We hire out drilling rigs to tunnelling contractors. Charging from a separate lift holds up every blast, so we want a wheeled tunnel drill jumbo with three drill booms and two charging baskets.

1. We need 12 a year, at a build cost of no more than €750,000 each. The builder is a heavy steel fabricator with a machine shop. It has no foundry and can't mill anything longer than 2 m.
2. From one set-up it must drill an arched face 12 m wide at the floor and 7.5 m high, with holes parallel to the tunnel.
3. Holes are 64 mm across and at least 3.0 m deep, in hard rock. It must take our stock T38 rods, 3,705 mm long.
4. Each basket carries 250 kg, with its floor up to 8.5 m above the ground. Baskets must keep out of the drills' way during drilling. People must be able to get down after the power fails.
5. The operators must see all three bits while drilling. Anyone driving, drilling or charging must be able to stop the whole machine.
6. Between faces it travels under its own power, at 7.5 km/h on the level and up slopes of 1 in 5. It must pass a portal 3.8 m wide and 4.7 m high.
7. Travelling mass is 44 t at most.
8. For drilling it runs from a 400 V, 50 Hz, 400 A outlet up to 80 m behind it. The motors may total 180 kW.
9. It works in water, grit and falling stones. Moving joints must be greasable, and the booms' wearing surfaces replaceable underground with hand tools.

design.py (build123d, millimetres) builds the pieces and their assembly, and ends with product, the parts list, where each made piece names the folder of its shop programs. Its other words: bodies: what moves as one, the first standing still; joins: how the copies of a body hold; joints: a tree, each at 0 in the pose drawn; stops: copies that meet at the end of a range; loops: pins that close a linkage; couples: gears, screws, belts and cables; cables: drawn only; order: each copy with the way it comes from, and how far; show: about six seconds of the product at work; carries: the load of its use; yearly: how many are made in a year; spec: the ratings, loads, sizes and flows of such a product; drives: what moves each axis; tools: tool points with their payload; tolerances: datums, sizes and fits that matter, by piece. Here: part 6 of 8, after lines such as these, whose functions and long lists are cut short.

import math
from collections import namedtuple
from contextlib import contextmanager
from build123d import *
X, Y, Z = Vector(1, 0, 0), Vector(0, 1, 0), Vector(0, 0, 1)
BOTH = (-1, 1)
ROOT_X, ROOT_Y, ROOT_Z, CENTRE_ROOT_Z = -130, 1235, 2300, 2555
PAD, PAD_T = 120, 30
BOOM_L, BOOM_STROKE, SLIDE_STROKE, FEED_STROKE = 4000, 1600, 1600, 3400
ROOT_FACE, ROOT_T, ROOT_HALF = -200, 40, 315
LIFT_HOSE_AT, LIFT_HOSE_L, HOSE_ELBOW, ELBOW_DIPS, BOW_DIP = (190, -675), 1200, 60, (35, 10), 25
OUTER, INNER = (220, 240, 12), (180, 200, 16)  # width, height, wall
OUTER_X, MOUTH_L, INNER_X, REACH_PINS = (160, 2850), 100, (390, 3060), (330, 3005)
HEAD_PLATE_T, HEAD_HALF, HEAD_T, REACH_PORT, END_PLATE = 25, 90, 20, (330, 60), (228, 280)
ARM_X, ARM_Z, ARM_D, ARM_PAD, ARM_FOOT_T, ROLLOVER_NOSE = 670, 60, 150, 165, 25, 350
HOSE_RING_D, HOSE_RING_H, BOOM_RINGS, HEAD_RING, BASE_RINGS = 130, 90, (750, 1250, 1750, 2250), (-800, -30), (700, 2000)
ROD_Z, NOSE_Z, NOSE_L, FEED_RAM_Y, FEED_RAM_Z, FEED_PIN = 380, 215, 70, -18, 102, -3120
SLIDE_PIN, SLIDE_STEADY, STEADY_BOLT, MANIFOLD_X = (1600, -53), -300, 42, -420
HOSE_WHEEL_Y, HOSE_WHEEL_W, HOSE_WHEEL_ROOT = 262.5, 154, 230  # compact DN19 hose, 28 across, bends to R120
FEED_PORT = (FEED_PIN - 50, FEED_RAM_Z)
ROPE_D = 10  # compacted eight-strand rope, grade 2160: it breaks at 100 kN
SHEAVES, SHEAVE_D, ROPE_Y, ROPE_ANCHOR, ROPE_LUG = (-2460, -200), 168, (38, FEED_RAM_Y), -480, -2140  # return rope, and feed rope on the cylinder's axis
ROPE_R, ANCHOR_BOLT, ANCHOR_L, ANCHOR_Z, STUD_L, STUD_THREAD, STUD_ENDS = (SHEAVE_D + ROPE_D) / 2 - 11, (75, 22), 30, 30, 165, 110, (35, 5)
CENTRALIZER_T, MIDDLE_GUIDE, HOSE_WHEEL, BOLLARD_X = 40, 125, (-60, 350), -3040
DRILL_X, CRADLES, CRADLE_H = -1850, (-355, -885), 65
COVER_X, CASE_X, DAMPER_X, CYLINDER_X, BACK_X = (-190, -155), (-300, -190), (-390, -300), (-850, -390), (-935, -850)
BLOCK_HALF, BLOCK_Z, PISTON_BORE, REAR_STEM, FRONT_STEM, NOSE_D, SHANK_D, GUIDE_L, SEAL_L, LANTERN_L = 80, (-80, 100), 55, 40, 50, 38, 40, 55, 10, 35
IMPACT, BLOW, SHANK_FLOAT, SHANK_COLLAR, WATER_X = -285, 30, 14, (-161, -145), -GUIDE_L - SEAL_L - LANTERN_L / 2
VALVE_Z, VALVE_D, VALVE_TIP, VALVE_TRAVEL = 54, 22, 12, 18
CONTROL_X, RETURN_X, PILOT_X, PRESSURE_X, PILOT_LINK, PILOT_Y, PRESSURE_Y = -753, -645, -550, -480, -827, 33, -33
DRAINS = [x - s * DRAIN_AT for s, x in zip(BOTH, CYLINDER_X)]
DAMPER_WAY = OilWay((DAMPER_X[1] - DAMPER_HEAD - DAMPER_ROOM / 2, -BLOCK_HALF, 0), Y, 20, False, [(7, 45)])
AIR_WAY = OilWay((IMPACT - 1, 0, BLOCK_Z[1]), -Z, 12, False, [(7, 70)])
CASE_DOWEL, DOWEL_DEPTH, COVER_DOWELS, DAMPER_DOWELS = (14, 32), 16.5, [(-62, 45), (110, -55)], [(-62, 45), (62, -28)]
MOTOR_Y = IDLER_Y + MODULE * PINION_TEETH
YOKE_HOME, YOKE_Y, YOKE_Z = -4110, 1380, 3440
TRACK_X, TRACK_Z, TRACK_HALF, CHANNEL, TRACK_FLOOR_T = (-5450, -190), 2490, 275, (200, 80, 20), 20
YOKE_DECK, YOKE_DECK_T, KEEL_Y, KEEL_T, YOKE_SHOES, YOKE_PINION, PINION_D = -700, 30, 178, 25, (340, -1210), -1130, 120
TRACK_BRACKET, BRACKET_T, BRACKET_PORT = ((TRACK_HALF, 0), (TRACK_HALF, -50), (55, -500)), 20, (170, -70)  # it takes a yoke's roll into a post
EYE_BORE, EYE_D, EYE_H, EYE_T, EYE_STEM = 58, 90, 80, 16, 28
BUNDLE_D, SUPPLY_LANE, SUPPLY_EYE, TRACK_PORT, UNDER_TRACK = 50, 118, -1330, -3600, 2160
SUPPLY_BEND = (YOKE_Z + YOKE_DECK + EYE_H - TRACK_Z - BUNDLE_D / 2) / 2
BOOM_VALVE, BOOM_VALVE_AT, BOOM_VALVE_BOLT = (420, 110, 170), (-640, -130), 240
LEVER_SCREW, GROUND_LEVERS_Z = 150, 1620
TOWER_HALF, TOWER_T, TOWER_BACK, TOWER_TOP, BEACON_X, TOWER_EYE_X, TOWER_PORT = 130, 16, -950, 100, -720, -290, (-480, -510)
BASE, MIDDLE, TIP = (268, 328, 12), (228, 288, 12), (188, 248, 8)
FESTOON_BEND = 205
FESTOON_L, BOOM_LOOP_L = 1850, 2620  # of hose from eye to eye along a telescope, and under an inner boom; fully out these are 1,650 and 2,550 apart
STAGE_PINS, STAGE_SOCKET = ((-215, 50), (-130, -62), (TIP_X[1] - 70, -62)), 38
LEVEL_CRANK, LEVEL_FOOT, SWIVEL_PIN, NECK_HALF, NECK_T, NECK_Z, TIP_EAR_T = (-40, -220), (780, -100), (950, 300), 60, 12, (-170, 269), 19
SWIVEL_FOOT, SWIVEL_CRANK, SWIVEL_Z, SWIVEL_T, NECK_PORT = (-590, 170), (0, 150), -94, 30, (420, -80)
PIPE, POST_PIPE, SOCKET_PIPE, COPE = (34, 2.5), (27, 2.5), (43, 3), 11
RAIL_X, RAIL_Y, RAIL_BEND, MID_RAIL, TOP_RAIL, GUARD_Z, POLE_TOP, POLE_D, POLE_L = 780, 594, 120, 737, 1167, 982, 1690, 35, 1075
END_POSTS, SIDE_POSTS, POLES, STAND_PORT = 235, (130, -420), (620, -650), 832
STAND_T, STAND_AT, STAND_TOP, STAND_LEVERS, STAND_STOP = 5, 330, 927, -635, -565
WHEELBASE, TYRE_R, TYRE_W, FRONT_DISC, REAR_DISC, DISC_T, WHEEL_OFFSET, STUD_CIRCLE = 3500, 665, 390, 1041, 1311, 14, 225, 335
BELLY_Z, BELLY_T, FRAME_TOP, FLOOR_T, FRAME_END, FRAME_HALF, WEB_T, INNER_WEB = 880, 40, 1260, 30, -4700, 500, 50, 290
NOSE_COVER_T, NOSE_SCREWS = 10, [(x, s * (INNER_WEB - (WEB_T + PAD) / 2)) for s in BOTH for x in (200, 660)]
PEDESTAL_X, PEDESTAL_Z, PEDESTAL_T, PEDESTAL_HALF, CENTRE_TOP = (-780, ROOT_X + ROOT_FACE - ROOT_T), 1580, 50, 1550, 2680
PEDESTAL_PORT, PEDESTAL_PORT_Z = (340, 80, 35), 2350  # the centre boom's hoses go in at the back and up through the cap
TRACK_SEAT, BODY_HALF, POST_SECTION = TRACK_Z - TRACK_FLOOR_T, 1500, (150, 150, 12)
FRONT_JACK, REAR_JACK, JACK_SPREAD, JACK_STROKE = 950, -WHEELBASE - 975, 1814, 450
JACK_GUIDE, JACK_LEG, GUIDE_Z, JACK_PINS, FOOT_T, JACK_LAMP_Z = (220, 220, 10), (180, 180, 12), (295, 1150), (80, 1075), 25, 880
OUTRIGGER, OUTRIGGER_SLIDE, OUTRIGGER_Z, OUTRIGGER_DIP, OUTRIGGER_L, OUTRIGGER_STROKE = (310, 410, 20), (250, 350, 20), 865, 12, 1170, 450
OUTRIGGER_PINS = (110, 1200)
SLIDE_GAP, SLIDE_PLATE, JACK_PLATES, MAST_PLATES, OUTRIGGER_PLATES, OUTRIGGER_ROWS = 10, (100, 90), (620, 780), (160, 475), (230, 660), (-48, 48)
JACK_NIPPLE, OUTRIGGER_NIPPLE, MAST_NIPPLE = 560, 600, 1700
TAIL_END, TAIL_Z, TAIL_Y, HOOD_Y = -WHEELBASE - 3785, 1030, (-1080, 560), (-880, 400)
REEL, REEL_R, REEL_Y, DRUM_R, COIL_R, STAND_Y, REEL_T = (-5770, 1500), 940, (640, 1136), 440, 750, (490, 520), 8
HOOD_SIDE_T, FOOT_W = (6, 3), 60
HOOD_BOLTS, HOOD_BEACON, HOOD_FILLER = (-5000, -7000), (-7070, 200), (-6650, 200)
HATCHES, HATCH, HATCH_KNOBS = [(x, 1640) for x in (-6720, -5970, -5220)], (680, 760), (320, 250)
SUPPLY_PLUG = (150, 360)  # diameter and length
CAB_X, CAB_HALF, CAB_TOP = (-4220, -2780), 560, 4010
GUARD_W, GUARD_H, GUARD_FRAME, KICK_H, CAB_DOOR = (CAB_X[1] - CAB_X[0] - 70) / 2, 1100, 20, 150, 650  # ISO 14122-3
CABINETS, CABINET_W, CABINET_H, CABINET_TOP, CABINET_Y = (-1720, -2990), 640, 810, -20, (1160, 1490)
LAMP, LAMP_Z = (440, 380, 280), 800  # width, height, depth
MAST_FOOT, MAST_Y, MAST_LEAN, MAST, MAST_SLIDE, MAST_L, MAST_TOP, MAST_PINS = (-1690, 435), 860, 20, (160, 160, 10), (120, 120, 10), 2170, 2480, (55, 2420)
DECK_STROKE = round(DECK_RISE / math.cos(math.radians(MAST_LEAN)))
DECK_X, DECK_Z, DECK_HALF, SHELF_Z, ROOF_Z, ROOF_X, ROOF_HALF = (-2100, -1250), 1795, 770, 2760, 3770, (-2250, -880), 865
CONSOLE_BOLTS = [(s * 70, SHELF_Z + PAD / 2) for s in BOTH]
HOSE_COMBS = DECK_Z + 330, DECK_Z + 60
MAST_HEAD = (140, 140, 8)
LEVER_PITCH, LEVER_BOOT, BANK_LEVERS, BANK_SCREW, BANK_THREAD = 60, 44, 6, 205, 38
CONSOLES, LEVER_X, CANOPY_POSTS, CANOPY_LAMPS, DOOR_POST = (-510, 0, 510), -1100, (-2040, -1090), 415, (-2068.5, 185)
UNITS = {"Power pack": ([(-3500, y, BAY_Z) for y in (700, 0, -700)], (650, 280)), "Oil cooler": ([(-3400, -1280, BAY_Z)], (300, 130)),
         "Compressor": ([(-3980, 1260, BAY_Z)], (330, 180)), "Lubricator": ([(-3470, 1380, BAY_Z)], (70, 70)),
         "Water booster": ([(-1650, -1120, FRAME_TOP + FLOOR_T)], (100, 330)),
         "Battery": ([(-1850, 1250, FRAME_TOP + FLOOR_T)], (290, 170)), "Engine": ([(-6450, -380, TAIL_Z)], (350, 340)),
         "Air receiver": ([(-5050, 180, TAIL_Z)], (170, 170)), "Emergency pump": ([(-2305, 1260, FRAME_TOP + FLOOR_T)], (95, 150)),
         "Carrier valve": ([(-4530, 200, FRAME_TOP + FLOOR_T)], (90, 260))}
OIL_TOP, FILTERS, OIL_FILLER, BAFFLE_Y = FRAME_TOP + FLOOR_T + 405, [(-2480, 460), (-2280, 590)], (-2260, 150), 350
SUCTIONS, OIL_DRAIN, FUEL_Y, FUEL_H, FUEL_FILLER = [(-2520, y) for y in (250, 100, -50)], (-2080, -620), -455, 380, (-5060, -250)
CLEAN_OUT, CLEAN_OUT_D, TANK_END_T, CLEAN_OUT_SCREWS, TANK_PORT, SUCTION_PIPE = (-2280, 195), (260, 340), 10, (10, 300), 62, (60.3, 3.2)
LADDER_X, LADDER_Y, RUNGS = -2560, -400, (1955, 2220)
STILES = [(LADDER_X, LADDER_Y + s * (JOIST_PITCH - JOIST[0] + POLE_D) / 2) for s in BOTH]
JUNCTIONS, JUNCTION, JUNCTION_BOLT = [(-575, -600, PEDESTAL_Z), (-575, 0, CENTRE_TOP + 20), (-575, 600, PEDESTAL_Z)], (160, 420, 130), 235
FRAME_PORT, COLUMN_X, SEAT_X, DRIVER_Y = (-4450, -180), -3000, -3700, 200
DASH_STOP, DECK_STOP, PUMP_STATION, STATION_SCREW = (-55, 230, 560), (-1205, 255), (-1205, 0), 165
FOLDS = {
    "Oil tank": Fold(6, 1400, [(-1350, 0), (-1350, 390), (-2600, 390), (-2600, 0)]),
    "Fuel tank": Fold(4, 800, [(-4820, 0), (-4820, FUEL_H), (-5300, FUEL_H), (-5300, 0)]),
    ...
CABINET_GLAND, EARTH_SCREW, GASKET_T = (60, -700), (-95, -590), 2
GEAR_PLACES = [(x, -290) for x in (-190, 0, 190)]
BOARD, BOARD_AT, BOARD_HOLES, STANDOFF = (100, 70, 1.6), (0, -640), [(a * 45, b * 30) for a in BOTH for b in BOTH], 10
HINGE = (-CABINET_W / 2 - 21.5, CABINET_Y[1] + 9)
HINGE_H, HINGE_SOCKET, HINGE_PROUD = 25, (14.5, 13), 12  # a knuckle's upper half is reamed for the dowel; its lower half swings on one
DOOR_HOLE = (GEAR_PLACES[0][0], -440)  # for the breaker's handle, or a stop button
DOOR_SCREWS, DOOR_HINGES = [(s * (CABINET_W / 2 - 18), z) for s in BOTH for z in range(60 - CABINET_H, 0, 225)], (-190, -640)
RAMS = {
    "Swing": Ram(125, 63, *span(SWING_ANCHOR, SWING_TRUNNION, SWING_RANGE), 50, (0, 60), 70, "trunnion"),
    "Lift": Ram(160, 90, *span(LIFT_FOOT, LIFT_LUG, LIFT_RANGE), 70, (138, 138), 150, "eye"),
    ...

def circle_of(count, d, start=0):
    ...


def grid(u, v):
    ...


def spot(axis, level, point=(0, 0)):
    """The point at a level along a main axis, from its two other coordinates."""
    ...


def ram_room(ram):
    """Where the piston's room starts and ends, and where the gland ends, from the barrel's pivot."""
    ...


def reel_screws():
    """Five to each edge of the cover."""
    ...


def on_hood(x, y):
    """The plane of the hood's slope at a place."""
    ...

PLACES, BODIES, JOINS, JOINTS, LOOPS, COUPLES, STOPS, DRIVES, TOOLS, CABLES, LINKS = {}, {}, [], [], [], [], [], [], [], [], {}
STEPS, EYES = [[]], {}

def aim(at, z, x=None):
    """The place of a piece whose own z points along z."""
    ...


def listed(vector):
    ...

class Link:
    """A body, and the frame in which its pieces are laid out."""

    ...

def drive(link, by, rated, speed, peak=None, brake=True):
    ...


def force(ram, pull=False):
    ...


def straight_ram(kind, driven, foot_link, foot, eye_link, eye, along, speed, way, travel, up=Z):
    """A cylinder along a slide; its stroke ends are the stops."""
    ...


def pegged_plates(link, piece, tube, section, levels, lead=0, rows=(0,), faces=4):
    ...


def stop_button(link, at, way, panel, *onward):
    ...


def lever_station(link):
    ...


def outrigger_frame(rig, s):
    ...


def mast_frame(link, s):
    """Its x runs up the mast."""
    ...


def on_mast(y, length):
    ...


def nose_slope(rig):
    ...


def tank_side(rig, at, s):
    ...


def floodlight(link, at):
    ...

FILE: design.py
def machinery(rig):
    ways = {"Power pack": -Y, "Oil cooler": -Y, "Compressor": Y, "Lubricator": Y, "Water booster": -Y, "Battery": Y, "Emergency pump": Y}
    lifts = {"Oil cooler": 300, "Lubricator": 450}
    for unit, (places, half) in UNITS.items():
        for x, y, z in places:
            rig.put(unit, (x, y, z), ways.get(unit, Z), 3000)
            if unit == "Engine":  # its bolts come in from the sides
                for u, v in grid(*half):
                    rig.put("Bolt M16x40, thread lock", (x + u, y + v, z + 15), [Z * 50, Y * v])
            else:
                rig.screws("Bolt M16x40, thread lock", Z, z + 15, [(x + u, y + v) for u, v in grid(*half)], singly=unit in ways, lift=lifts.get(unit, 10))
    for s in BOTH:
        port = tank_side(rig, CLEAN_OUT, s)
        port.put("Clean out cover", travel=200)
        port.screws("Screw M8x14, thread lock", Z, 6, circle_of(*CLEAN_OUT_SCREWS))
    for at in spot(Z, FRAME_TOP + FLOOR_T, OIL_DRAIN), spot(Z, TAIL_Z - FLOOR_T, FUEL_FILLER) + Y * FUEL_Y:
        rig.put("Plug M20", aim(at, -Z), -Z, 80)
    for x, y, z in JUNCTIONS:
        rig.put("Hose junction", (x, y, z), travel=1500)
        rig.screws("Bolt M16x40, thread lock", Z, z + 15, [(x, y + s * JUNCTION_BOLT) for s in BOTH])
    for unit, x in ("Driver seat", SEAT_X), ("Steering column", COLUMN_X):
        rig.put(unit, (x, DRIVER_Y, TRACK_Z), [Z * 300, Y * (35 - CAB_HALF + CAB_DOOR / 2 - DRIVER_Y), X * (LADDER_X + 600 - x)])
        for u, v in grid(130, 270):
            rig.put("Bolt M16x40, thread lock", (x + u, DRIVER_Y + v, TRACK_Z + 15), [Z * (GUARD_H + 100), Y * math.copysign(2 * CAB_HALF, v)])
    stop_button(rig, Vector(COLUMN_X, DRIVER_Y, TRACK_Z) + DASH_STOP, Z, 6)
    for s in BOTH:  # each basket boom can be worked from the ground
        lever_station(rig.moved(aim((REAR_JACK - JACK_GUIDE[0] / 2, s * ROOT_Y, GROUND_LEVERS_Z), -X, Y * s)))
    for k, at in enumerate(STILES, 1):
        rig.put("Pole cap", (*at, OIL_TOP + POLE_L), travel=30, press=f"Pole-{k}")
    rig.put("Extinguisher", (-2830, BODY_HALF, 0), Y)
    rig.screws("Screw M8x14, thread lock", Y, BODY_HALF + 4, [(-2830, 1400), (-2830, 1550)])
    floodlight(rig, (FRONT_JACK + (OUTRIGGER[0] + LAMP[2]) / 2, 0, LAMP_Z))
    nose_slope(rig).put("Nose cover", travel=200)
    nose_slope(rig).screws("Screw M12x35, thread lock", Z, NOSE_COVER_T, NOSE_SCREWS)

    centre = rig.moved(Pos(spot(Y, 0, REEL)))
    reel = centre.hinge("cable reel", (0, 0, 0), Y)
    motor = centre.put("Reel drive", way=-Y, travel=200), reel.put("Reel hub", together=True)
    centre.screws("Bolt M16x40, thread lock", -Y, STAND_Y[0] - 15, circle_of(4, 330, 45), lift=370)
    with reel.group("reel", [Y * 15, X * -300, (Z - X * 1.2) * 1600]):
        drum = reel.put("Reel drum", Y * sum(REEL_Y) / 2)
        flange = reel.put("Reel flange", Y * (REEL_Y[0] - REEL_T / 2), -Y, weld=drum)
        reel.put("Reel hub plate", Y * REEL_Y[0], Y, weld=flange)
        reel.put("Reel flange", Y * (REEL_Y[1] + REEL_T / 2), Y, weld=drum)
    reel.screws("Bolt M16x40, thread lock", Y, REEL_Y[0] + 20, circle_of(6, 200))
    reel.put("Reel cover", Y * (REEL_Y[1] + REEL_T + 2), Y, 60)
    reel.screws("Screw M8x14, thread lock", Y, REEL_Y[1] + REEL_T + 4, reel_screws())
    STEPS[-1][-1] = {"put": [reel.put("Trailing cable", Y * sum(REEL_Y) / 2)], "in_place": "wound"}
    rig.put("Mains plug", (TAIL_END, sum(REEL_Y) / 2, SUPPLY_PLUG[0] / 2), -X)
    drive(reel, motor, 1200, 60)

    knobs = [(x + u, z + v) for x, z in HATCHES for u, v in grid(*HATCH_KNOBS)]
    with rig.group("hood", Z, 2000):
        hood = rig.put("Hood", Y * sum(HOOD_Y) / 2)
        for s, y, piece in zip(BOTH, HOOD_Y, ("Left hood side", "Right hood side")):
            side = rig.put(piece, Y * (y + s * HOOD_SIDE_T[s > 0] / 2), Y * s, weld=hood)
            for x in HOOD_BOLTS:
                rig.put("Hood foot", (x, y + s * (HOOD_SIDE_T[s > 0] + FOOT_W / 2), TAIL_Z), Y * s, weld=side)
            rig.lifting_eye((-5900, y - s * 20, FOLDS["Hood"].path[0][1] + 1.5), hood)
        rig.moved(on_hood(*HOOD_FILLER).location).put("Filler neck", weld=hood)  # for the coolant
        rig.put("Beacon pad", on_hood(*HOOD_BEACON).origin, weld=hood)
    rig.put("Beacon", on_hood(*HOOD_BEACON).origin + Z * 40)
    for at in HATCHES:
        rig.put("Hood hatch", spot(Y, HOOD_Y[0] - HOOD_SIDE_T[0] - 1, at), -Y)
    for k, at in enumerate(knobs):
        rig.put("Hatch knob", aim(spot(Y, HOOD_Y[0] - HOOD_SIDE_T[0] - 2, at), -Y), -Y, 30, k > 0)
    rig.screws("Bolt M16x40, thread lock", Z, TAIL_Z + 8, [(x, y + s * (HOOD_SIDE_T[s > 0] + FOOT_W / 2)) for x in HOOD_BOLTS for s, y in zip(BOTH, HOOD_Y)])

    for n, x, units in zip((1, 2), CABINETS, (("Main breaker", "Small starter", "Control supply"), ["Starter"] * 3)):
        box = rig.moved(Pos(x, CABINET_Y[0], TRACK_SEAT))
        for unit, (u, z) in zip(units, GEAR_PLACES):
            box.put(unit, (u, 0, z), Y)
            box.screws("Screw M8x14, thread lock", Y, 6, [(u, z + s * 215) for s in BOTH])
        box.put("Screw M8x14, thread lock", aim(spot(Y, 0, EARTH_SCREW), Y), Y, 30)
        for s in BOTH:
            box.put("Back grommet", aim((s * 190, 0, CABINET_GLAND[1]), Y), Y, 30, snap=f"Cabinet back-{n}")
            for z in CABINET_GLAND[1], CABINET_TOP - CABINET_H - CABINET_GLAND[1]:
                box.put("Side grommet", aim((s * (CABINET_W + 3) / 2, (CABINET_Y[1] - CABINET_Y[0]) / 2 + CABINET_GLAND[0], z), X * s), X * s, 30, snap=f"Cabinet shell-{2 * n - (s < 0)}")
        if x == CABINETS[0]:
            board = box.moved(aim(spot(Y, 0, BOARD_AT), Y, -X))
            for k, at in enumerate(BOARD_HOLES):
                board.put("Standoff", at, together=k > 0)
            board.put("Relay board", Z * STANDOFF)
            board.screws("Screw M3x6", Z, STANDOFF + BOARD[2], BOARD_HOLES)
        face = CABINET_Y[1] - CABINET_Y[0] + 8 + GASKET_T
        box.put("Door gasket", Y * (face - GASKET_T), Y, glue=f"Door frame-{n}")
        hinges = [(HINGE[0], HINGE[1] - CABINET_Y[0], z) for z in DOOR_HINGES]
        for k, at in enumerate(hinges, 2 * n - 1):
            box.put("Case dowel", Vector(at) + Z * (HINGE_PROUD - CASE_DOWEL[1] / 2), travel=50, press=f"Hinge knuckle-{k}")
        with box.group(f"door at {-x}", [Z * 20, Y * 600]):
            door = box.put("Cabinet door", Y * face)
            for at in hinges:
                box.put("Hinge knuckle", at, -X, weld=door)
            if n == 1:
                box.put("Breaker handle", aim(spot(Y, face + 3, DOOR_HOLE), Y), Y, 250)
                box.put("Button nut", aim(spot(Y, face, DOOR_HOLE), -Y), -Y, 250)
            else:
                stop_button(box, spot(Y, face + 3, DOOR_HOLE), Y, 3)
        box.screws("Screw M8x14, thread lock", Y, face + 3, DOOR_SCREWS)


def operator_deck(rig):
    """It rises on two leaning masts, each with a cylinder inside."""
    up = Z.rotate(Axis.Y, MAST_LEAN)
    head_offset = Y * ((MAST_HEAD[0] - MAST_SLIDE[0]) / 2 - MAST_HEAD[2])  # a head goes loosely over its slide, and is welded lying against one side
    deck = rig.slide("deck", (0, 0, 0), up, DECK_STROKE, DECK_STROKE)
    with deck.group("deck", up, 2600):
        floor = shelf = deck.put("Console shelf")
        joists = [deck.put("Deck joist", (0, s * (DECK_HALF - 30), DECK_Z - 46), -Z, weld=floor) for s in BOTH]
        bearers = [deck.put("Deck bearer", (x - s * 30, 0, DECK_Z - 46), -Z, weld=joists) for s, x in zip(BOTH, DECK_X)]
        cheeks = [deck.put("Deck cheek", Y * s * (DECK_HALF - 5), Y * s, weld=[floor, joist]) for s, joist in zip(BOTH, joists)]
        for z in HOSE_COMBS:
            deck.put("Hose comb", Z * z, X, weld=shelf)
        sides = []
        for s, joist, cheek in zip(BOTH, joists, cheeks):
            console, face = deck.moved(Pos(Y * s * CONSOLES[2])), FOLDS["Console hood"].path[0][0]
            for at in CONSOLE_BOLTS:
                console.put("Lamp pad", spot(X, face - 1.5 - PAD_T, at), weld=shelf)
            with console.group(f"console hood {1 + (s > 0)}", Z, 400):
                hood = console.put("Console hood")
                for k in BOTH:
                    console.put("Console side", Y * k * 243.5, weld=hood)
            console.screws("Screw M12x35, thread lock", X, face + 1.5, CONSOLE_BOLTS)
            post = deck.put("Canopy post", (CANOPY_POSTS[0], s * (DECK_HALF + 40), 0), Y * s, weld=joist)
            stay = deck.put("Pole", (CANOPY_POSTS[1], s * (DECK_HALF + POLE_D / 2), ROOF_Z - 56 - POLE_L), Y * s, weld=cheek)
            for z in 2250, 2700:
                deck.put("Deck rail", (CANOPY_POSTS[0] + 50, s * (DECK_HALF + 20), z), Y * s, weld=[post, cheek])
            if s > 0:  # the doorway is on the left, 560 wide
                guard = deck.put("Cab mesh", aim((CANOPY_POSTS[0] - 50 - GUARD_FRAME / 2, DECK_HALF + 80 - GUARD_W / 2, DECK_Z), Z, Y), -X, weld=[floor, post])
            deck.handle((CANOPY_POSTS[0] - 50, s * (DECK_HALF + 40), 3230), -X, post)
            deck.put("Deck mesh", ((sum(CANOPY_POSTS) + 50 - POLE_D / 2) / 2, s * (DECK_HALF + POLE_D / 2), 3230), Y * s, weld=[post, stay])
            sides.append(deck.put("Roof side", (0, s * (ROOF_HALF - 50), ROOF_Z - 31), weld=[post, stay]))
            pad = deck.put("Mast pad", on_mast(s * (DECK_HALF + MAST_Y - MAST_HEAD[1] / 2) / 2, MAST_TOP - 160), Y * s, weld=cheek)
            mast = mast_frame(deck, s)
            with deck.group(f"mast slide {1 + (s > 0)}", Y * s):
                tube = mast.put("Mast slide")
                mast.put("Mast head", head_offset, X, weld=[tube, pad])
                mast.put("Lamp pad", X * MAST_TOP, X, weld=tube)
                pegged_plates(mast, "Slide wear plate", tube, MAST_SLIDE, MAST_PLATES, faces=4 if s < 0 else 2)  # only the left mast guides sideways, so the pair can't bind
        posts = [deck.put("Door post", (DOOR_POST[0], s * DOOR_POST[1], DECK_Z - 6), weld=[bearers[0], *[guard] * (s > 0)]) for s in BOTH]
        deck.put("Back mesh", aim((DOOR_POST[0], 0, DECK_Z), Z, Y), -X, weld=[floor, *posts])
        for s, post in zip(BOTH, posts):
            deck.handle((DOOR_POST[0], s * (DOOR_POST[1] + SOCKET_PIPE[0] / 2), 3230), Y * s, post)
        ends = [deck.put("Roof end", (x - s * 25, 0, ROOF_Z - 31), weld=sides) for s, x in zip(BOTH, ROOF_X)]
        roof = deck.put("Canopy roof", weld=sides + ends + posts)
        deck.put("Roof rib", (-1150, 0, ROOF_Z), weld=roof)
        for s in BOTH:
            deck.lifting_eye((-1400, s * (ROOF_HALF - 50), ROOF_Z), roof, "Ear 50")
        lamps = [(ROOF_X[1], s * CANOPY_LAMPS, ROOF_Z + LAMP[1] / 2) for s in BOTH]
        for at in lamps:
            deck.put("Lamp guard", aim(at, Z, Y), weld=roof)
        for at in lamps:
            floodlight(deck, at)
        stop_button(deck, (*DECK_STOP, SHELF_Z), Z, 6, X * -300, (Y + Z) * 200, X * -900)
        deck.put("Pump station", (*PUMP_STATION, SHELF_Z), travel=90)
        deck.screws("Screw M8x14, thread lock", Z, SHELF_Z + 6, [(PUMP_STATION[0], s * STATION_SCREW) for s in BOTH])
        for y in CONSOLES:
            deck.put("Valve bank", (LEVER_X, y, SHELF_Z - 6), -Z, 230)
            for s in BOTH:
                deck.put("Screw M10x40, thread lock", (LEVER_X, y + s * BANK_SCREW, SHELF_Z), [Z * 145, Vector(-700, CONSOLES[0] - y - s * BANK_SCREW, 0), X * -600])
        for s in BOTH:
            pair = straight_ram("Deck", deck, mast_frame(rig, s), X * MAST_PINS[0], mast_frame(deck, s), X * MAST_PINS[1], X, 0, -X, 2600)
            mast_frame(deck, s).pin(30, MAST_HEAD[0], X * MAST_PINS[1] + head_offset, Y)
    for s in BOTH:
        mast_frame(rig, s).pin(30, MAST[0], X * MAST_PINS[0], Y)
        for k in BOTH:
            mast_frame(rig, s).nipple((MAST_NIPPLE, k * MAST[0] / 2, 0), Y * k)
    drive(deck, pair, 2 * force(RAMS["Deck"]), 100)


# Hoses, ropes and cables

WRAPPED = "#1e2a22 rubber"
BASKET_PORTS = [(-4590, 200 + s * 60, 1490) for s in BOTH]  # on the carrier valve


def hose(d, *stations, finish="black rubber"):
    """A hose through stations of link, point and direction."""
    CABLES.append({"d": d, "finish": finish, "through": [[link.body, listed(link.point(at)), listed(link.way(along))] for link, at, along in stations]})


def lead(d, *corners):
    """A line laid straight from corner to corner and bent round them; a link among them carries those that follow."""
    points, through = [], []
    for corner in corners:
        if isinstance(corner, Link):
            link = corner
        else:
            points.append((link.body, link.point(corner)))
    for k, ((first, a), (second, b)) in enumerate(zip(points, points[1:])):
        way, length = (b - a).normalized(), (b - a).length
        start, end = 5 * d * (k > 0), 5 * d * (k < len(points) - 2)
        places = [(first, start), (second, length - end)] if length > start + end + d else [(first, length * start / (start + end))]
        through += [[body, listed(a + way * at), listed(way)] for body, at in places]
    CABLES.append({"d": d, "finish": "black rubber", "through": through})


def round_wheel(link, centre, r, way):
    """Half a turn round a wheel, from its underside to its top."""
    return (link, centre - Z * r, way), (link, centre + way * r, Z), (link, centre + Z * r, -way)


def sag(length, chord):
    """How far a hose of a length hangs between two points."""
    return math.sqrt(3 * chord * (length - chord) / 8)


def ram_port(kind, name, side):
    """Where a hose enters the holding valves of a swinging cylinder."""
    ram, barrel = RAMS[kind], LINKS[f"{name} barrel"]
    if ram.mount == "trunnion":
        return barrel, (ram_room(ram)[0] - 125, 0.6 * ram.bore + 25, 0), X
    return barrel, (ram.neck + 115, side * 0.35 * ram.bore, 0.6 * ram.bore + 22), Y * -side

def feed_lines(name, hand):
    beam, guide, sled = (LINKS[f"{name} {link}"] for link in ("beam slide", "hose guide", "feed"))
    for s in BOTH:  # in the beam's waist: back to the feed cylinder's hollow rod, forward to the slide cylinder
        end = ([(SLIDE_PIN[0] - 200, hand * 84, 100), (SLIDE_PIN[0] - 130, hand * 150, 60), (SLIDE_PIN[0] - 130, hand * 150, SLIDE_PIN[1]), (SLIDE_PIN[0] - 130, hand * 38, SLIDE_PIN[1])] if s > 0 else
               [(FEED_PIN + 150, hand * 84, 100), *(spot(Y, hand * y, FEED_PORT) for y in (140, 0)), (FEED_PIN - 27, 0, FEED_RAM_Z)])
        lead(13, beam, (MANIFOLD_X + s * 25, hand * 200, 122), (MANIFOLD_X + s * 170, hand * 110, 122), (MANIFOLD_X + s * 320, hand * 84, 100), *end)
    for s, x, y in zip(BOTH, SHEAVES, ROPE_Y):
        hose(ROPE_D, (beam, (ROPE_ANCHOR + s * (STUD_ENDS[0] + STUD_L), y, ANCHOR_Z), X * s), *round_wheel(guide, Vector(x, y, FEED_RAM_Z), ROPE_R, X * s),
             (sled, (ROPE_LUG + s * (STUD_ENDS[1] + STUD_L), y, FEED_RAM_Z + ROPE_R), X * -s), finish="steel")
    drill, bollard, bend = sled.moved(Pos(DRILL_X, 0, ROD_Z)), BOLLARD_X - DRILL_X, HOSE_WHEEL_ROOT / 2 + 15

    def over_wheel(d, aside, *end, layer=0):
        y, r = hand * (HOSE_WHEEL_Y + aside), (HOSE_WHEEL_ROOT + d) / 2 + 1 + layer
        hose(d, (beam, (MANIFOLD_X + 4 * (d - 24) + 2 * layer, hand * (HOSE_WHEEL_Y + aside / 2), 115), Z), (beam, (MANIFOLD_X + 160, y, HOSE_WHEEL[1] - r), X),
             *round_wheel(guide, spot(Y, y, HOSE_WHEEL), r, X), (drill, (300, y, HOSE_WHEEL[1] + r - ROD_Z), -X), *end)

    for aside, x, y, z in (21, RETURN_X, 150, -60), (50, PRESSURE_X, 185, -100):  # return and percussion
        over_wheel(28, aside, (drill, (-800, hand * (HOSE_WHEEL_Y + aside), 0), (-1, 0, -0.15)),
                   (drill, (bollard, hand * bend, z), -X), (drill, (bollard - bend, 0, z), Y * -hand), (drill, (bollard, -hand * bend, z), X),
                   (drill, (-950, -hand * y, 70), X + Z), (drill, (x - 90, -hand * 80, 190), (1, hand * 0.7, 0)), (drill, (x, 0, BLOCK_Z[1]), -Z))
    for aside, x, z in (-25, CASE_X[0] - 120, 150), (-4, CASE_X[0] - 165, 175):  # rotation, both ways
        over_wheel(20, aside, (drill, (x + 150, (MOTOR_Y + hand * 226) / 2, z), (-1, (1 - hand) / 1.5, 0)), (drill, (x, MOTOR_Y, 46), -Z))
    across = lambda x, z: [(drill, (x + 150, 0, z), (-0.6, 1, 0)), (drill, (x + 40, 200, z - 60), (-0.4, 0, -1))] * (hand < 0)
    over_wheel(28, -50, *across(WATER_X, 160), (drill, (WATER_X, 50, 0), -Y))  # water
    tee = drill, (60, hand * 200, 190), -X
    over_wheel(13, -14, tee, (drill, (AIR_WAY.mouth[0] + 80, hand * 40, 205), (-1, -hand * 0.5, 0)), (drill, AIR_WAY.mouth, -Z), layer=18)  # oiled air
    hose(13, tee, (drill, (-GUIDE_L / 2, 130, 70), -Z), (drill, (-GUIDE_L / 2, 50, 0), -Y))
    lead(16, drill, *[(x, -BLOCK_HALF - out, z) for x, z, out in ((PRESSURE_X, VALVE_Z, 0), (PRESSURE_X, VALVE_Z, 80), (DAMPER_WAY.mouth[0], 0, 80), (DAMPER_WAY.mouth[0], 0, 0))])
    for x in DRAINS:
        lead(8, drill, (x, 0, BLOCK_Z[0]), (x, 0, BLOCK_Z[0] - 40), (RETURN_X, 0, BLOCK_Z[0] - 40), (RETURN_X, 0, BLOCK_Z[0]))


def lift_hose(name, hand, root):
    """An elbow at each end turns it aside and down: it crosses under the post in one bow, which opens and closes as the boom swings and lifts"""
    post, (barrel, port, inward) = LINKS[f"{name} swing"], ram_port("Lift", f"{name} lift", -hand)
    start = (ROOT_FACE, -hand * LIFT_HOSE_AT[0], LIFT_HOSE_AT[1])
    leaving = X.rotate(Axis.Z, hand * HOSE_ELBOW).rotate(Axis.X, -hand * ELBOW_DIPS[0])
    entering = inward.rotate(Axis.Z, -hand * HOSE_ELBOW).rotate(Axis.Y, ELBOW_DIPS[1])
    a, b = (Plane(post.frame).to_local_coords(end) for end in (root.point(start), barrel.point(port)))
    chord, out = b - a, Z.cross(b - a).normalized() * hand
    bow = math.sqrt(((3 * LIFT_HOSE_L + chord.length) / 8) ** 2 - (chord.length / 2) ** 2)
    hose(25, (root, start, leaving), (post, (a + b) / 2 + out.rotate(Axis((0, 0, 0), chord), -hand * BOW_DIP) * bow, chord), (barrel, port, entering))


def boom_hoses(rig, pose):
    name, hand, side = pose.name, pose.hand, -pose.hand
    outer, wrist, arm, beam = (LINKS[f"{name} {link}"] for link in ("lift", "feed swing", "rollover", "beam slide"))
    head, root = LINKS[f"{name} extension"].moved(Pos(BOOM_L, 0, 0)), rig.moved(Pos(ROOT_X, pose.y, pose.z))
    y, clamp = side * (OUTER[0] / 2 + HOSE_RING_H), ARM_X + ROLLOVER_NOSE + 12 + HOSE_RING_H
    ring = Vector(HEAD_RING[0], side * (HEAD_HALF + HOSE_RING_H), HEAD_RING[1])
    if pose.y:  # over the pedestal's saddle, and down in a loop that gives when the boom swings or lifts
        start = [*[(rig, (-590, hand * 750, z), Z) for z in (PEDESTAL_Z + JUNCTION[2], 1820)], (rig, (-220, hand * 730, 2190), X), (rig, (420, hand * 740, 1900), (1, hand * 0.4, 0))]
    else:
        start = [(rig, (-575, JUNCTION[1] / 2, CENTRE_TOP + 105), Y), (rig, (-200, 560, 2690), (1, 0, -0.6)), (rig, (400, 480, 2280), X)]
    chord = BOOM_L + pose.reach + ring.X - BOOM_RINGS[-1]
    drop = sag(BOOM_LOOP_L, chord)
    hanging = lambda out, up: [(link, (x - s * chord / 3, y + side * out, up - 0.9 * drop), (chord, 0, s * 1.3 * drop)) for s, link, x in zip(BOTH, (outer, head), (BOOM_RINGS[-1], ring.X))]
    hose(120, *start, *[(outer, (x, y, 0), X) for x in BOOM_RINGS], *hanging(100, 0), (head, ring, X))
    hose(120, (head, ring, X), (head, (-100, side * 300, -170), (1, 0, 0.1)), (wrist, (350, side * 310, -340), X), (wrist, (790, side * 340, -250), (1, 0, 0.4)),
         (wrist, (clamp, side * 40, 0), Y * hand))
    hose(85, (wrist, (clamp, side * 40, 0), Y * hand), (wrist, (clamp, hand * 60, 0), Y * hand), (arm, (480, hand * 330, -200), (0.3, hand * 0.6, -1)),
         (arm, (450 + pose.slide / 4, hand * 650, -540), Y * hand), (beam, (MANIFOLD_X, hand * HOSE_WHEEL_Y, -300), Z), (beam, (MANIFOLD_X, hand * HOSE_WHEEL_Y, 115), Z))
    hose(25, (outer, (2330, y + side * 50, 55), X), *hanging(160, 60), (head, ring + (-80, side * 50, 55), X))
    for k in range(2):
        hose(25, (head, ring + (90, side * 30 * k, -65), (1, 0, -0.5)), (head, (-250, side * (340 + 50 * k), -350 + 50 * k), (1, 0, 0.2)), (wrist, (300, side * (310 + 30 * k), -412), X))
    lift_hose(name, hand, root)
    hose(19, (outer, (BOOM_RINGS[0] - 150, y, 50), -X), *[(outer, spot(Y, side * level, REACH_PORT), Y * hand) for level in (OUTER[0] / 2, 70)], (outer, (REACH_PINS[0], 0, 36), -Z))
    hose(19, (head, ring + (60, side * 30, 55), (0.4, 0, 1)), ram_port("Tilt", f"{name} feed tilt", side))
    hose(19, (head, ring + (100, side * 30, 55), (0.4, 0, 1)), (head, (-420, 0, 400), Y * hand), ram_port("Feed swing", f"{name} feed swing", 0))
    hose(19, (wrist, (150, side * 305, -250), Z), (wrist, (225, side * 160, 0), Y * hand))
    for start, depth in ((clamp - 55, hand * 90, -20), 420), ((700, side * 330, -335), 700):
        if hand > 0 or depth < 500:
            low = (arm, (350, 230, -depth), (0.3, 1, 0)) if hand > 0 else (arm, (470, -300, -190), -Y)
            hose(25, (wrist, start, (0, hand * 0.4, -1)), low, ram_port("Dump", f"{name} dump", hand))
    for s, letter in zip(BOTH, "AB"):
        hose(19, (root, (ROOT_FACE, s * 215, -620), X), (LINKS[f"{name} swing {letter} barrel"], (-450, 240, 0), -X), (LINKS[f"{name} swing {letter} barrel"], (-720, 165, 0), -Y),
             ram_port("Swing", f"{name} swing {letter}", 0))
    feed_lines(name, hand)


def festoon(links, hand):
    """Stations from eye to eye. The bundle crosses the boom at each, and hangs in a loop on alternate sides, which deepens as the telescope closes"""
    stations, (fall, rise) = [], (X.rotate(Axis.Y, angle) for angle in (55, -55))
    for k, (link, at) in enumerate(EYES[link.body] for link in links):
        across = Y * hand * (-1) ** k
        if stations:
            last, start, _ = stations[-1]
            chord = (link.point(at) - last.point(start)).dot(link.way(X))
            low = Vector(start.X + chord / 2, 0, (start.Z + at.Z) / 2 - sag(FESTOON_L - 2 * BUNDLE_D, chord)) - across * (BASE[0] + EYE_D) / 2
            stations += [(last, start + (fall - across) * FESTOON_BEND, fall), (last, low, X), (link, at - (rise + across) * FESTOON_BEND, rise)]
        stations.append((link, at, across))
        for s in BOTH:  # a lashing on each side of the eye keeps the bundle from slipping through
            ways = [Z, X, -Z, -X, Z]
            hose(8, *[(link, at + Y * s * (EYE_T / 2 + 4) + way * (BUNDLE_D / 2 + 4), Y.cross(way)) for way in ways])
    return stations


def yoke_supply(rig, pose, carriage):
    """From the carrier valve up through the track's floor, and round a bend that rolls half as far as the yoke, to the boom valve."""
    y, low, lane = pose.hand * (ROOT_Y - SUPPLY_LANE), TRACK_Z + BUNDLE_D / 2, -pose.hand * SUPPLY_LANE
    valve, turn = BASKET_PORTS[pose.hand > 0], (low - UNDER_TRACK) / 2
    bend = Vector(YOKE_HOME + SUPPLY_EYE - BUNDLE_D / 2 + pose.yoke / 2, y, low + SUPPLY_BEND)
    lead(BUNDLE_D, rig, valve, (*valve[:2], UNDER_TRACK), (-4150, y, UNDER_TRACK), (TRACK_PORT, y, UNDER_TRACK))
    hose(BUNDLE_D, *round_wheel(rig, Vector(TRACK_PORT, y, low - turn), turn, X), *round_wheel(rig, bend, SUPPLY_BEND, -X),
         *[(carriage, (x, lane, EYE_H), X) for x in (SUPPLY_EYE, BOOM_VALVE_AT[0] - BOOM_VALVE[0] / 2)])


def basket_hoses(rig, pose):
    name, hand = pose.name, pose.hand
    yoke, base, middle, tip, neck, cage = (LINKS[f"{name} {link}"] for link in ("yoke", "luff", "first stage", "second stage", "level", "swivel"))
    carriage = yoke.moved(Pos(0, hand * (ROOT_Y - YOKE_Y), YOKE_DECK))
    yoke_supply(rig, pose, carriage)
    (port, level), top = TOWER_PORT, BOOM_VALVE[2]
    outlet = lambda x, z: (carriage, (x, hand * (BOOM_VALVE_AT[1] + BOOM_VALVE[1] / 2), z), Y * hand)
    on_valve = lambda x, z=top: (x, hand * BOOM_VALVE_AT[1], z)
    riser = [outlet(port, top - 30), (yoke, (port, 0, level + 130), Z), (yoke, (port, 0, TOWER_TOP), Z)]
    arch, rings = (yoke, (0, 0, 760), (1, 0, 0.15)), [(base, (x, 0, BASE[1] / 2 + HOSE_RING_H), X) for x in BASE_RINGS]
    chain = festoon([base, LINKS[f"{middle.body} runner"], middle, LINKS[f"{tip.body} runner"], tip], hand)
    along_boom = [*rings, (base, chain[0][1] - (X + Y * hand) * FESTOON_BEND, X), *chain]
    hose(BUNDLE_D, *riser)
    hose(80, riser[-1], arch, rings[0])
    hose(BUNDLE_D, *along_boom, finish=WRAPPED)
    end, s = chain[-1], hand
    hose(75, end, (neck, (120, s * 450, -30), (0, s, -0.6)), (cage, (-910, s * 680, -30), Z), (cage, (-990, s * 540, 420), (0, -s * 0.4, 1)),
         *[(cage, (x, s * (STAND_AT + 90), STAND_PORT), X) for x in (-810, -700)], finish=WRAPPED)
    hose(BUNDLE_D, end, (neck, (-210, s * 190, 30), (0, s, -0.9)), (neck, (-40, s * 350, -120), X), (neck, (250, s * 260, -90), (1, -s * 0.3, 0)),
         *[(neck, spot(Y, s * y, NECK_PORT), Y * -s) for y in (NECK_HALF + NECK_T, 20)], finish=WRAPPED)
    inboard = [chain[-2], (neck, (110, -s * 280, 160), (-0.5, -s, -0.6)), (neck, (-140, -s * 440, -170), -Z), (neck, (10, -s * 340, -360), (1, s * 0.5, 0)),
               (neck, (300, -s * 260, -190), (0.4, 0, 1)), *[(neck, spot(Y, -s * y, NECK_PORT), Y * s) for y in (NECK_HALF + NECK_T, 20)]]
    hose(75, *inboard, finish=WRAPPED)
    hose(13, (neck, spot(Y, -hand * 110, NECK_PORT) + X * 30, Y * -hand), (neck, (560, -hand * 330, 30), Z), ram_port("Swivel", f"{name} swivel", -hand))
    hose(19, (carriage, on_valve(-560), Z), (carriage, (-620, -hand * 265, 380), Z), ram_port("Slew", f"{name} slew", hand))
    hose(25, outlet(port - 45, top - 20), (yoke, (port - 30, hand * TOWER_HALF, level), Y * hand), (yoke, (0, hand * 330, -560), X), (LINKS[f"{name} slew"], (560, hand * 300, -530), X),
         ram_port("Luff", f"{name} luff", -hand))
    hose(19, arch, *[(base, (STAGE_PINS[0][0], 0, z), -Z) for z in (BASE[1] / 2, STAGE_PINS[0][1] + 36)])  # both stages, through hollow rods
    for s, master, slave in zip(BOTH, ram_room(RAMS["Master"]), ram_room(RAMS["Level"])):  # at each tee a master room and a trim line meet the line to a level room
        inside = lambda stations: [(link, Vector(at) + (X + Y) * s * 7, way) for link, at, way in stations]
        tee, last = inside(rings)[0], (neck, spot(Y, -hand * 20, NECK_PORT) + X * s * 10, Y * hand)
        hose(13, *inside([*riser, arch]), tee)
        hose(13, (LINKS[f"{name} master barrel"], (master, hand * 0.6 * RAMS["Master"].bore, 0), Y * hand), (base, (380 + s * 20, -hand * 270, 0), Z), tee)
        hose(13, *inside(along_boom[:-1]), *inboard[1:-1], last)
        hose(13, last, (LINKS[f"{neck.body} barrel"], (slave, 0, -0.6 * RAMS["Level"].bore), Z))
    lead(19, carriage, on_valve(-820), on_valve(-820, 270), on_valve(-1020, 270), (YOKE_PINION + 40, -hand * 45, 270))
    lead(6, carriage, outlet(port - 70, top - 10)[1], yoke, (port - 70, 0, level - 30), (BEACON_X, 0, level - 30), (BEACON_X, 0, TOWER_TOP - 4))
    for d, x, z in (10, STAND_LEVERS, STAND_TOP + STAND_T / 2), (6, STAND_STOP, STAND_TOP + STAND_T / 2 - 45):
        lead(d, cage, (-710, hand * (STAND_AT + 90), STAND_PORT), (x, hand * STAND_AT, STAND_PORT), (x, hand * STAND_AT, z))


def drilling_lines(rig):
    """Tank, pump, valve bank and hose junction; back through cooler and filters."""
    deck, comb, cooler = LINKS["deck"], DECK_X[1] + 32, Vector(UNITS["Oil cooler"][0][0]) + Z * 145
    bank = lambda y, aside, at: [(deck, (-915, y + at, SHELF_Z - 206), -Z), *[(deck, (comb, y + aside, z), -Z) for z in HOSE_COMBS]]
    drop = lambda y: [deck, (comb, y, HOSE_COMBS[1]), (comb, y, DECK_Z - 250), rig, (comb, y, 1900)]
    lane = 745  # along the tank's right side, clear of the way up on the left
    past_tank = lambda y, z, top: [*drop(y), (comb, y, z), (comb, lane, z), (z - 3920, lane, z), (z - 3920, lane, top)]
    # The centre boom's hoses are held at half the deck's travel, and hang in a loop behind the pedestal when it is down
    from_below = lambda x, y, z: [(deck, (comb, y, DECK_Z - 60), -Z), (rig, (PEDESTAL_X[0] - 160, y, PEDESTAL_PORT_Z + 170), -Z),
                                  (rig, (PEDESTAL_X[0] + PEDESTAL_T / 2, y, PEDESTAL_PORT_Z), X), (rig, (x, y, PEDESTAL_PORT_Z + 180), Z), (rig, (x, y, z), Z)]
    for y, (u, v, z) in zip(CONSOLES, JUNCTIONS):
        for k in range(-3, 4):
            end = [(rig, (u, 0.9 * v + 42 * k, z + JUNCTION[2]), -Z)] if v else from_below(u, 42 * k, z)
            hose(40, *bank(y, 42 * k, 62 * k), *end * (k not in (-3, -1)))
    for k, ((x, y, z), suction, console) in enumerate(zip(UNITS["Power pack"][0], SUCTIONS, CONSOLES[::-1])):
        pump, high, low, port = z + 290, 1540 + 50 * k, 1340 + 50 * k, x + 650
        lead(60, rig, (*suction, OIL_TOP + 20), (*suction, pump), *([(port, y / 2, pump), (port, y - math.copysign(85, y), pump)] if y else [(x + 730, y, pump)]))
        lead(40, *past_tank(console - 42, high, 2140 + 50 * k), *[(port, lane, 2140 + 50 * k)] * (k > 0), (port, y, 2140 + 50 * k), (port, y, pump + 85))
        inlet, over = cooler + (400 - 70 * k, 0, 90), 2290 + 45 * k
        lead(40, *past_tank(console - 126, low, over), (inlet.X, lane, over), (inlet.X, inlet.Y, over), inlet)
    for k, (x, y) in enumerate(FILTERS):
        outlet, z = cooler + (70 * k - 400, 0, 90), 2230 + 50 * k
        lead(40, rig, outlet, (outlet.X, outlet.Y, z), (outlet.X, -1020, z), (-2730, -1020, z), (-2730, y, z), (-2730, y, OIL_TOP + 35), (x - 85, y, OIL_TOP + 35))
    # Water comes in at the cooler's back end and goes on through the booster; it and the oiled air pass from bank to bank
    booster, compressor, oiler = (Vector(UNITS[unit][0][0]) for unit in ("Water booster", "Compressor", "Lubricator"))
    inlet, under_track = Vector(booster.X, -ROOT_Y - BRACKET_PORT[0], booster.Z + 210), TRACK_SEAT + BRACKET_PORT[1]
    lead(32, rig, cooler + X * 500, cooler + X * 620, (cooler.X + 620, inlet.Y, under_track), (inlet.X, inlet.Y, under_track), inlet)
    lead(19, rig, compressor + (300, 100, 250), oiler + (-75, 0, 250))
    sources = ([*drop(CONSOLES[0] - 172), (-1050, CONSOLES[0] - 172, 1680), (-1000, -1000, 1680), booster + (300, -200, 125), booster + (85, -200, 125)],
               [*past_tank(CONSOLES[0] + 172, 1490, 1880), (-2750, 1080, 1880), (oiler.X, 1080, 1880), oiler + (0, -75, 250)])
    for s, d, source in zip(BOTH, (32, 19), sources):
        hose(d, *bank(CONSOLES[0], s * 172, s * 218))
        lead(d, *source)
        for k in BOTH:
            lead(d, deck, *[(LEVER_X + 80 + 60 * s, k * level, SHELF_Z - 100) for level in (225, CONSOLES[2] - 225)])


def carrier_lines(rig):
    (u, v), top, high = FRAME_PORT, 1490, 2325
    for k in BOTH:  # the travel circuit
        lead(25, rig, (-5550, -380, 1360 + 30 * k), (-5420, -380, 1360 + 30 * k), (-5420, -15, 1150 + 25 * k), (-2500 + 30 * k, -15, 1150 + 25 * k), (-2500 + 30 * k, -15, 780),
             (-2500 + 30 * k, -460 + 30 * k, 780), (-1845, -460 + 30 * k, TYRE_R))
    lead(40, rig, (*SUCTIONS[2], 1780), (-2680, SUCTIONS[2][1], 1780), (-2800, -370, 1780), (-5800, -380, 1780), (-5800, -380, top))  # tank to service pump
    lead(25, rig, (-5650, -380, top), (-5650, -380, 1610), (-5400, -20, 1610), (-4700, -20, 1610), (-4530, 10, 1610), (-4530, 10, top))  # service pump to carrier valve
    lead(25, rig, (-3050, 125, 1920), (-3050, 360, 1920), (-4540, 360, 1920), (-4540, 360, top))  # middle power pack to carrier valve
    lead(32, rig, (-4470, 360, top), (-4470, 360, OIL_TOP + 35), (FILTERS[0][0] - 100, 360, OIL_TOP + 35), (FILTERS[0][0] - 60, FILTERS[0][1] - 60, OIL_TOP + 35))  # its return
    pump = Vector(UNITS["Emergency pump"][0][0]) + Z * 75
    lead(19, rig, (*SUCTIONS[0], 1780), (-2150, 330, 1780), (-2150, 900, 1780), (pump.X, 900, pump.Z), pump - Y * 170)  # tank to emergency pump
    for k, (x, y, _) in enumerate(BASKET_PORTS):  # and on into each basket's supply, beyond the carrier valve
        outlet, z = pump + (0, 40 * k - 140, 45), 1680 + 16 * k
        lead(13, rig, outlet, (outlet.X, outlet.Y, z), (outlet.X, 995, z), (-4400, 995, z), (-4400, y, z), (x, y, z))
    lead(19, rig, (-4630, 368, 1450), (REEL[0] + 114, 368, 1450))
    lead(32, rig, (-4480, 70, top), (-4480, 70, high), (COLUMN_X, DRIVER_Y + 60, high), (COLUMN_X, DRIVER_Y + 60, TRACK_Z))  # steering oil
    lead(10, rig, (-6050, -160, 1480), (-5800, -160, 1560), (-5400, 100, 1700), (-5190, 100, 1700))  # brake air
    lead(10, rig, (-5050, 180, 1830), (-5050, 180, high - 30), (COLUMN_X - 60, DRIVER_Y + 20, high - 30), (COLUMN_X - 60, DRIVER_Y + 20, TRACK_Z))
    lead(10, rig, (-5220, -605, TAIL_Z + 40), (-5220, -605, 1560), (-5900, -605, 1560), (-6050, -605, 1500))  # fuel
    for z in 1120, 1795:  # coolant
        lead(40, rig, (-6880, -380, z), (-7030, -380, z))
    neck = on_hood(*HOOD_FILLER)
    hose(40, (rig, neck.origin + neck.z_dir * 60, -neck.z_dir), (rig, neck.origin - neck.z_dir * 20, -neck.z_dir), (rig, (-7030, -60, 1850), -X))
    for s, side in zip(BOTH, ("left", "right")):
        down = [(COLUMN_X, DRIVER_Y + 20 * s - 50, TRACK_Z), (COLUMN_X, DRIVER_Y + 20 * s - 50, high), (u + 40, v + 25 * s, high), (u + 40, v + 25 * s, 1000)]
        if s < 0:  # front brakes
            lead(13, rig, *down, (-1100, v, 1000), (-900, -60, 1000), (-900, -60, 800), (-100, -520, 740))
        else:  # steering cylinder and rear brakes
            fork = (-2550, 55, 850)
            lead(19, rig, *down, (*fork[:2], 1000), fork)
            hose(19, (rig, fork, -Z), (rig, (-2900, 300, 780), -X), (LINKS["rear axle"], (-100, 320, 115), -X), ram_port("Steering", "steering", -1))
            hose(13, (rig, fork, -Z), (rig, (-2900, 400, 720), -X), (LINKS["rear axle"], (95, 450, 0), -X))
        fork, foot = (-1080, s * 560, 1460), Link(f"{side} outrigger", rig.frame * Pos(FRONT_JACK, s * JACK_SPREAD, 0))
        lead(32, rig, (u - 30, -20, 1425 - 25 * s), (u - 30, v + 25 * s, 1425 - 25 * s), (u - 30, v + 25 * s, 1080), (-4000, s * 130, 1080), (fork[0], s * 130, 1080), (fork[0], s * 130, fork[2]), fork)
        lead(25, rig, fork, (500, s * 560, 1460), (FRONT_JACK - 110, s * 560, 980), (FRONT_JACK - 110, s * 1200, 884), foot, (-60, -s * 190, 735), (0, -s * 190, 1020), (0, -s * 36, 1020))
        lead(13, rig, (FRONT_JACK - 110, s * 600, 975), outrigger_frame(rig, s), *[(OUTRIGGER_PINS[0], y, z) for y, z in ((80, 270), (80, 0), (27, 0))])
        lead(13, rig, fork, mast_frame(rig, s), (1050, 110, 0), (-70, 95, 0), (-70, 0, 0), (MAST_PINS[0] - 27, 0, 0))
        lead(19, rig, (-4615, 200 + s * 220, 1400), (-4615, s * 1460, 1400), (REAR_JACK, s * 1460, 1020), (REAR_JACK, s * (ROOT_Y + 36), 1020))
    for z in GUARD_H / 2, GUARD_H - 4:  # safety chains across the doors of the deck and of the driver's stand
        hose(8, *[(LINKS["deck"], (DOOR_POST[0], -y, DECK_Z + z), (0, 1, 0.1 * s)) for s, y in zip(BOTH, (DECK_HALF, DOOR_POST[1] + SOCKET_PIPE[0] / 2))], finish="steel")
        hose(8, *[(rig, (CAB_X[1] + x, 35 - CAB_HALF + y, TRACK_Z + z), (0, 1, 0.1 * s)) for s, x, y in zip(BOTH, (15, 35 + GUARD_FRAME / 2), (0, CAB_DOOR))], finish="steel")
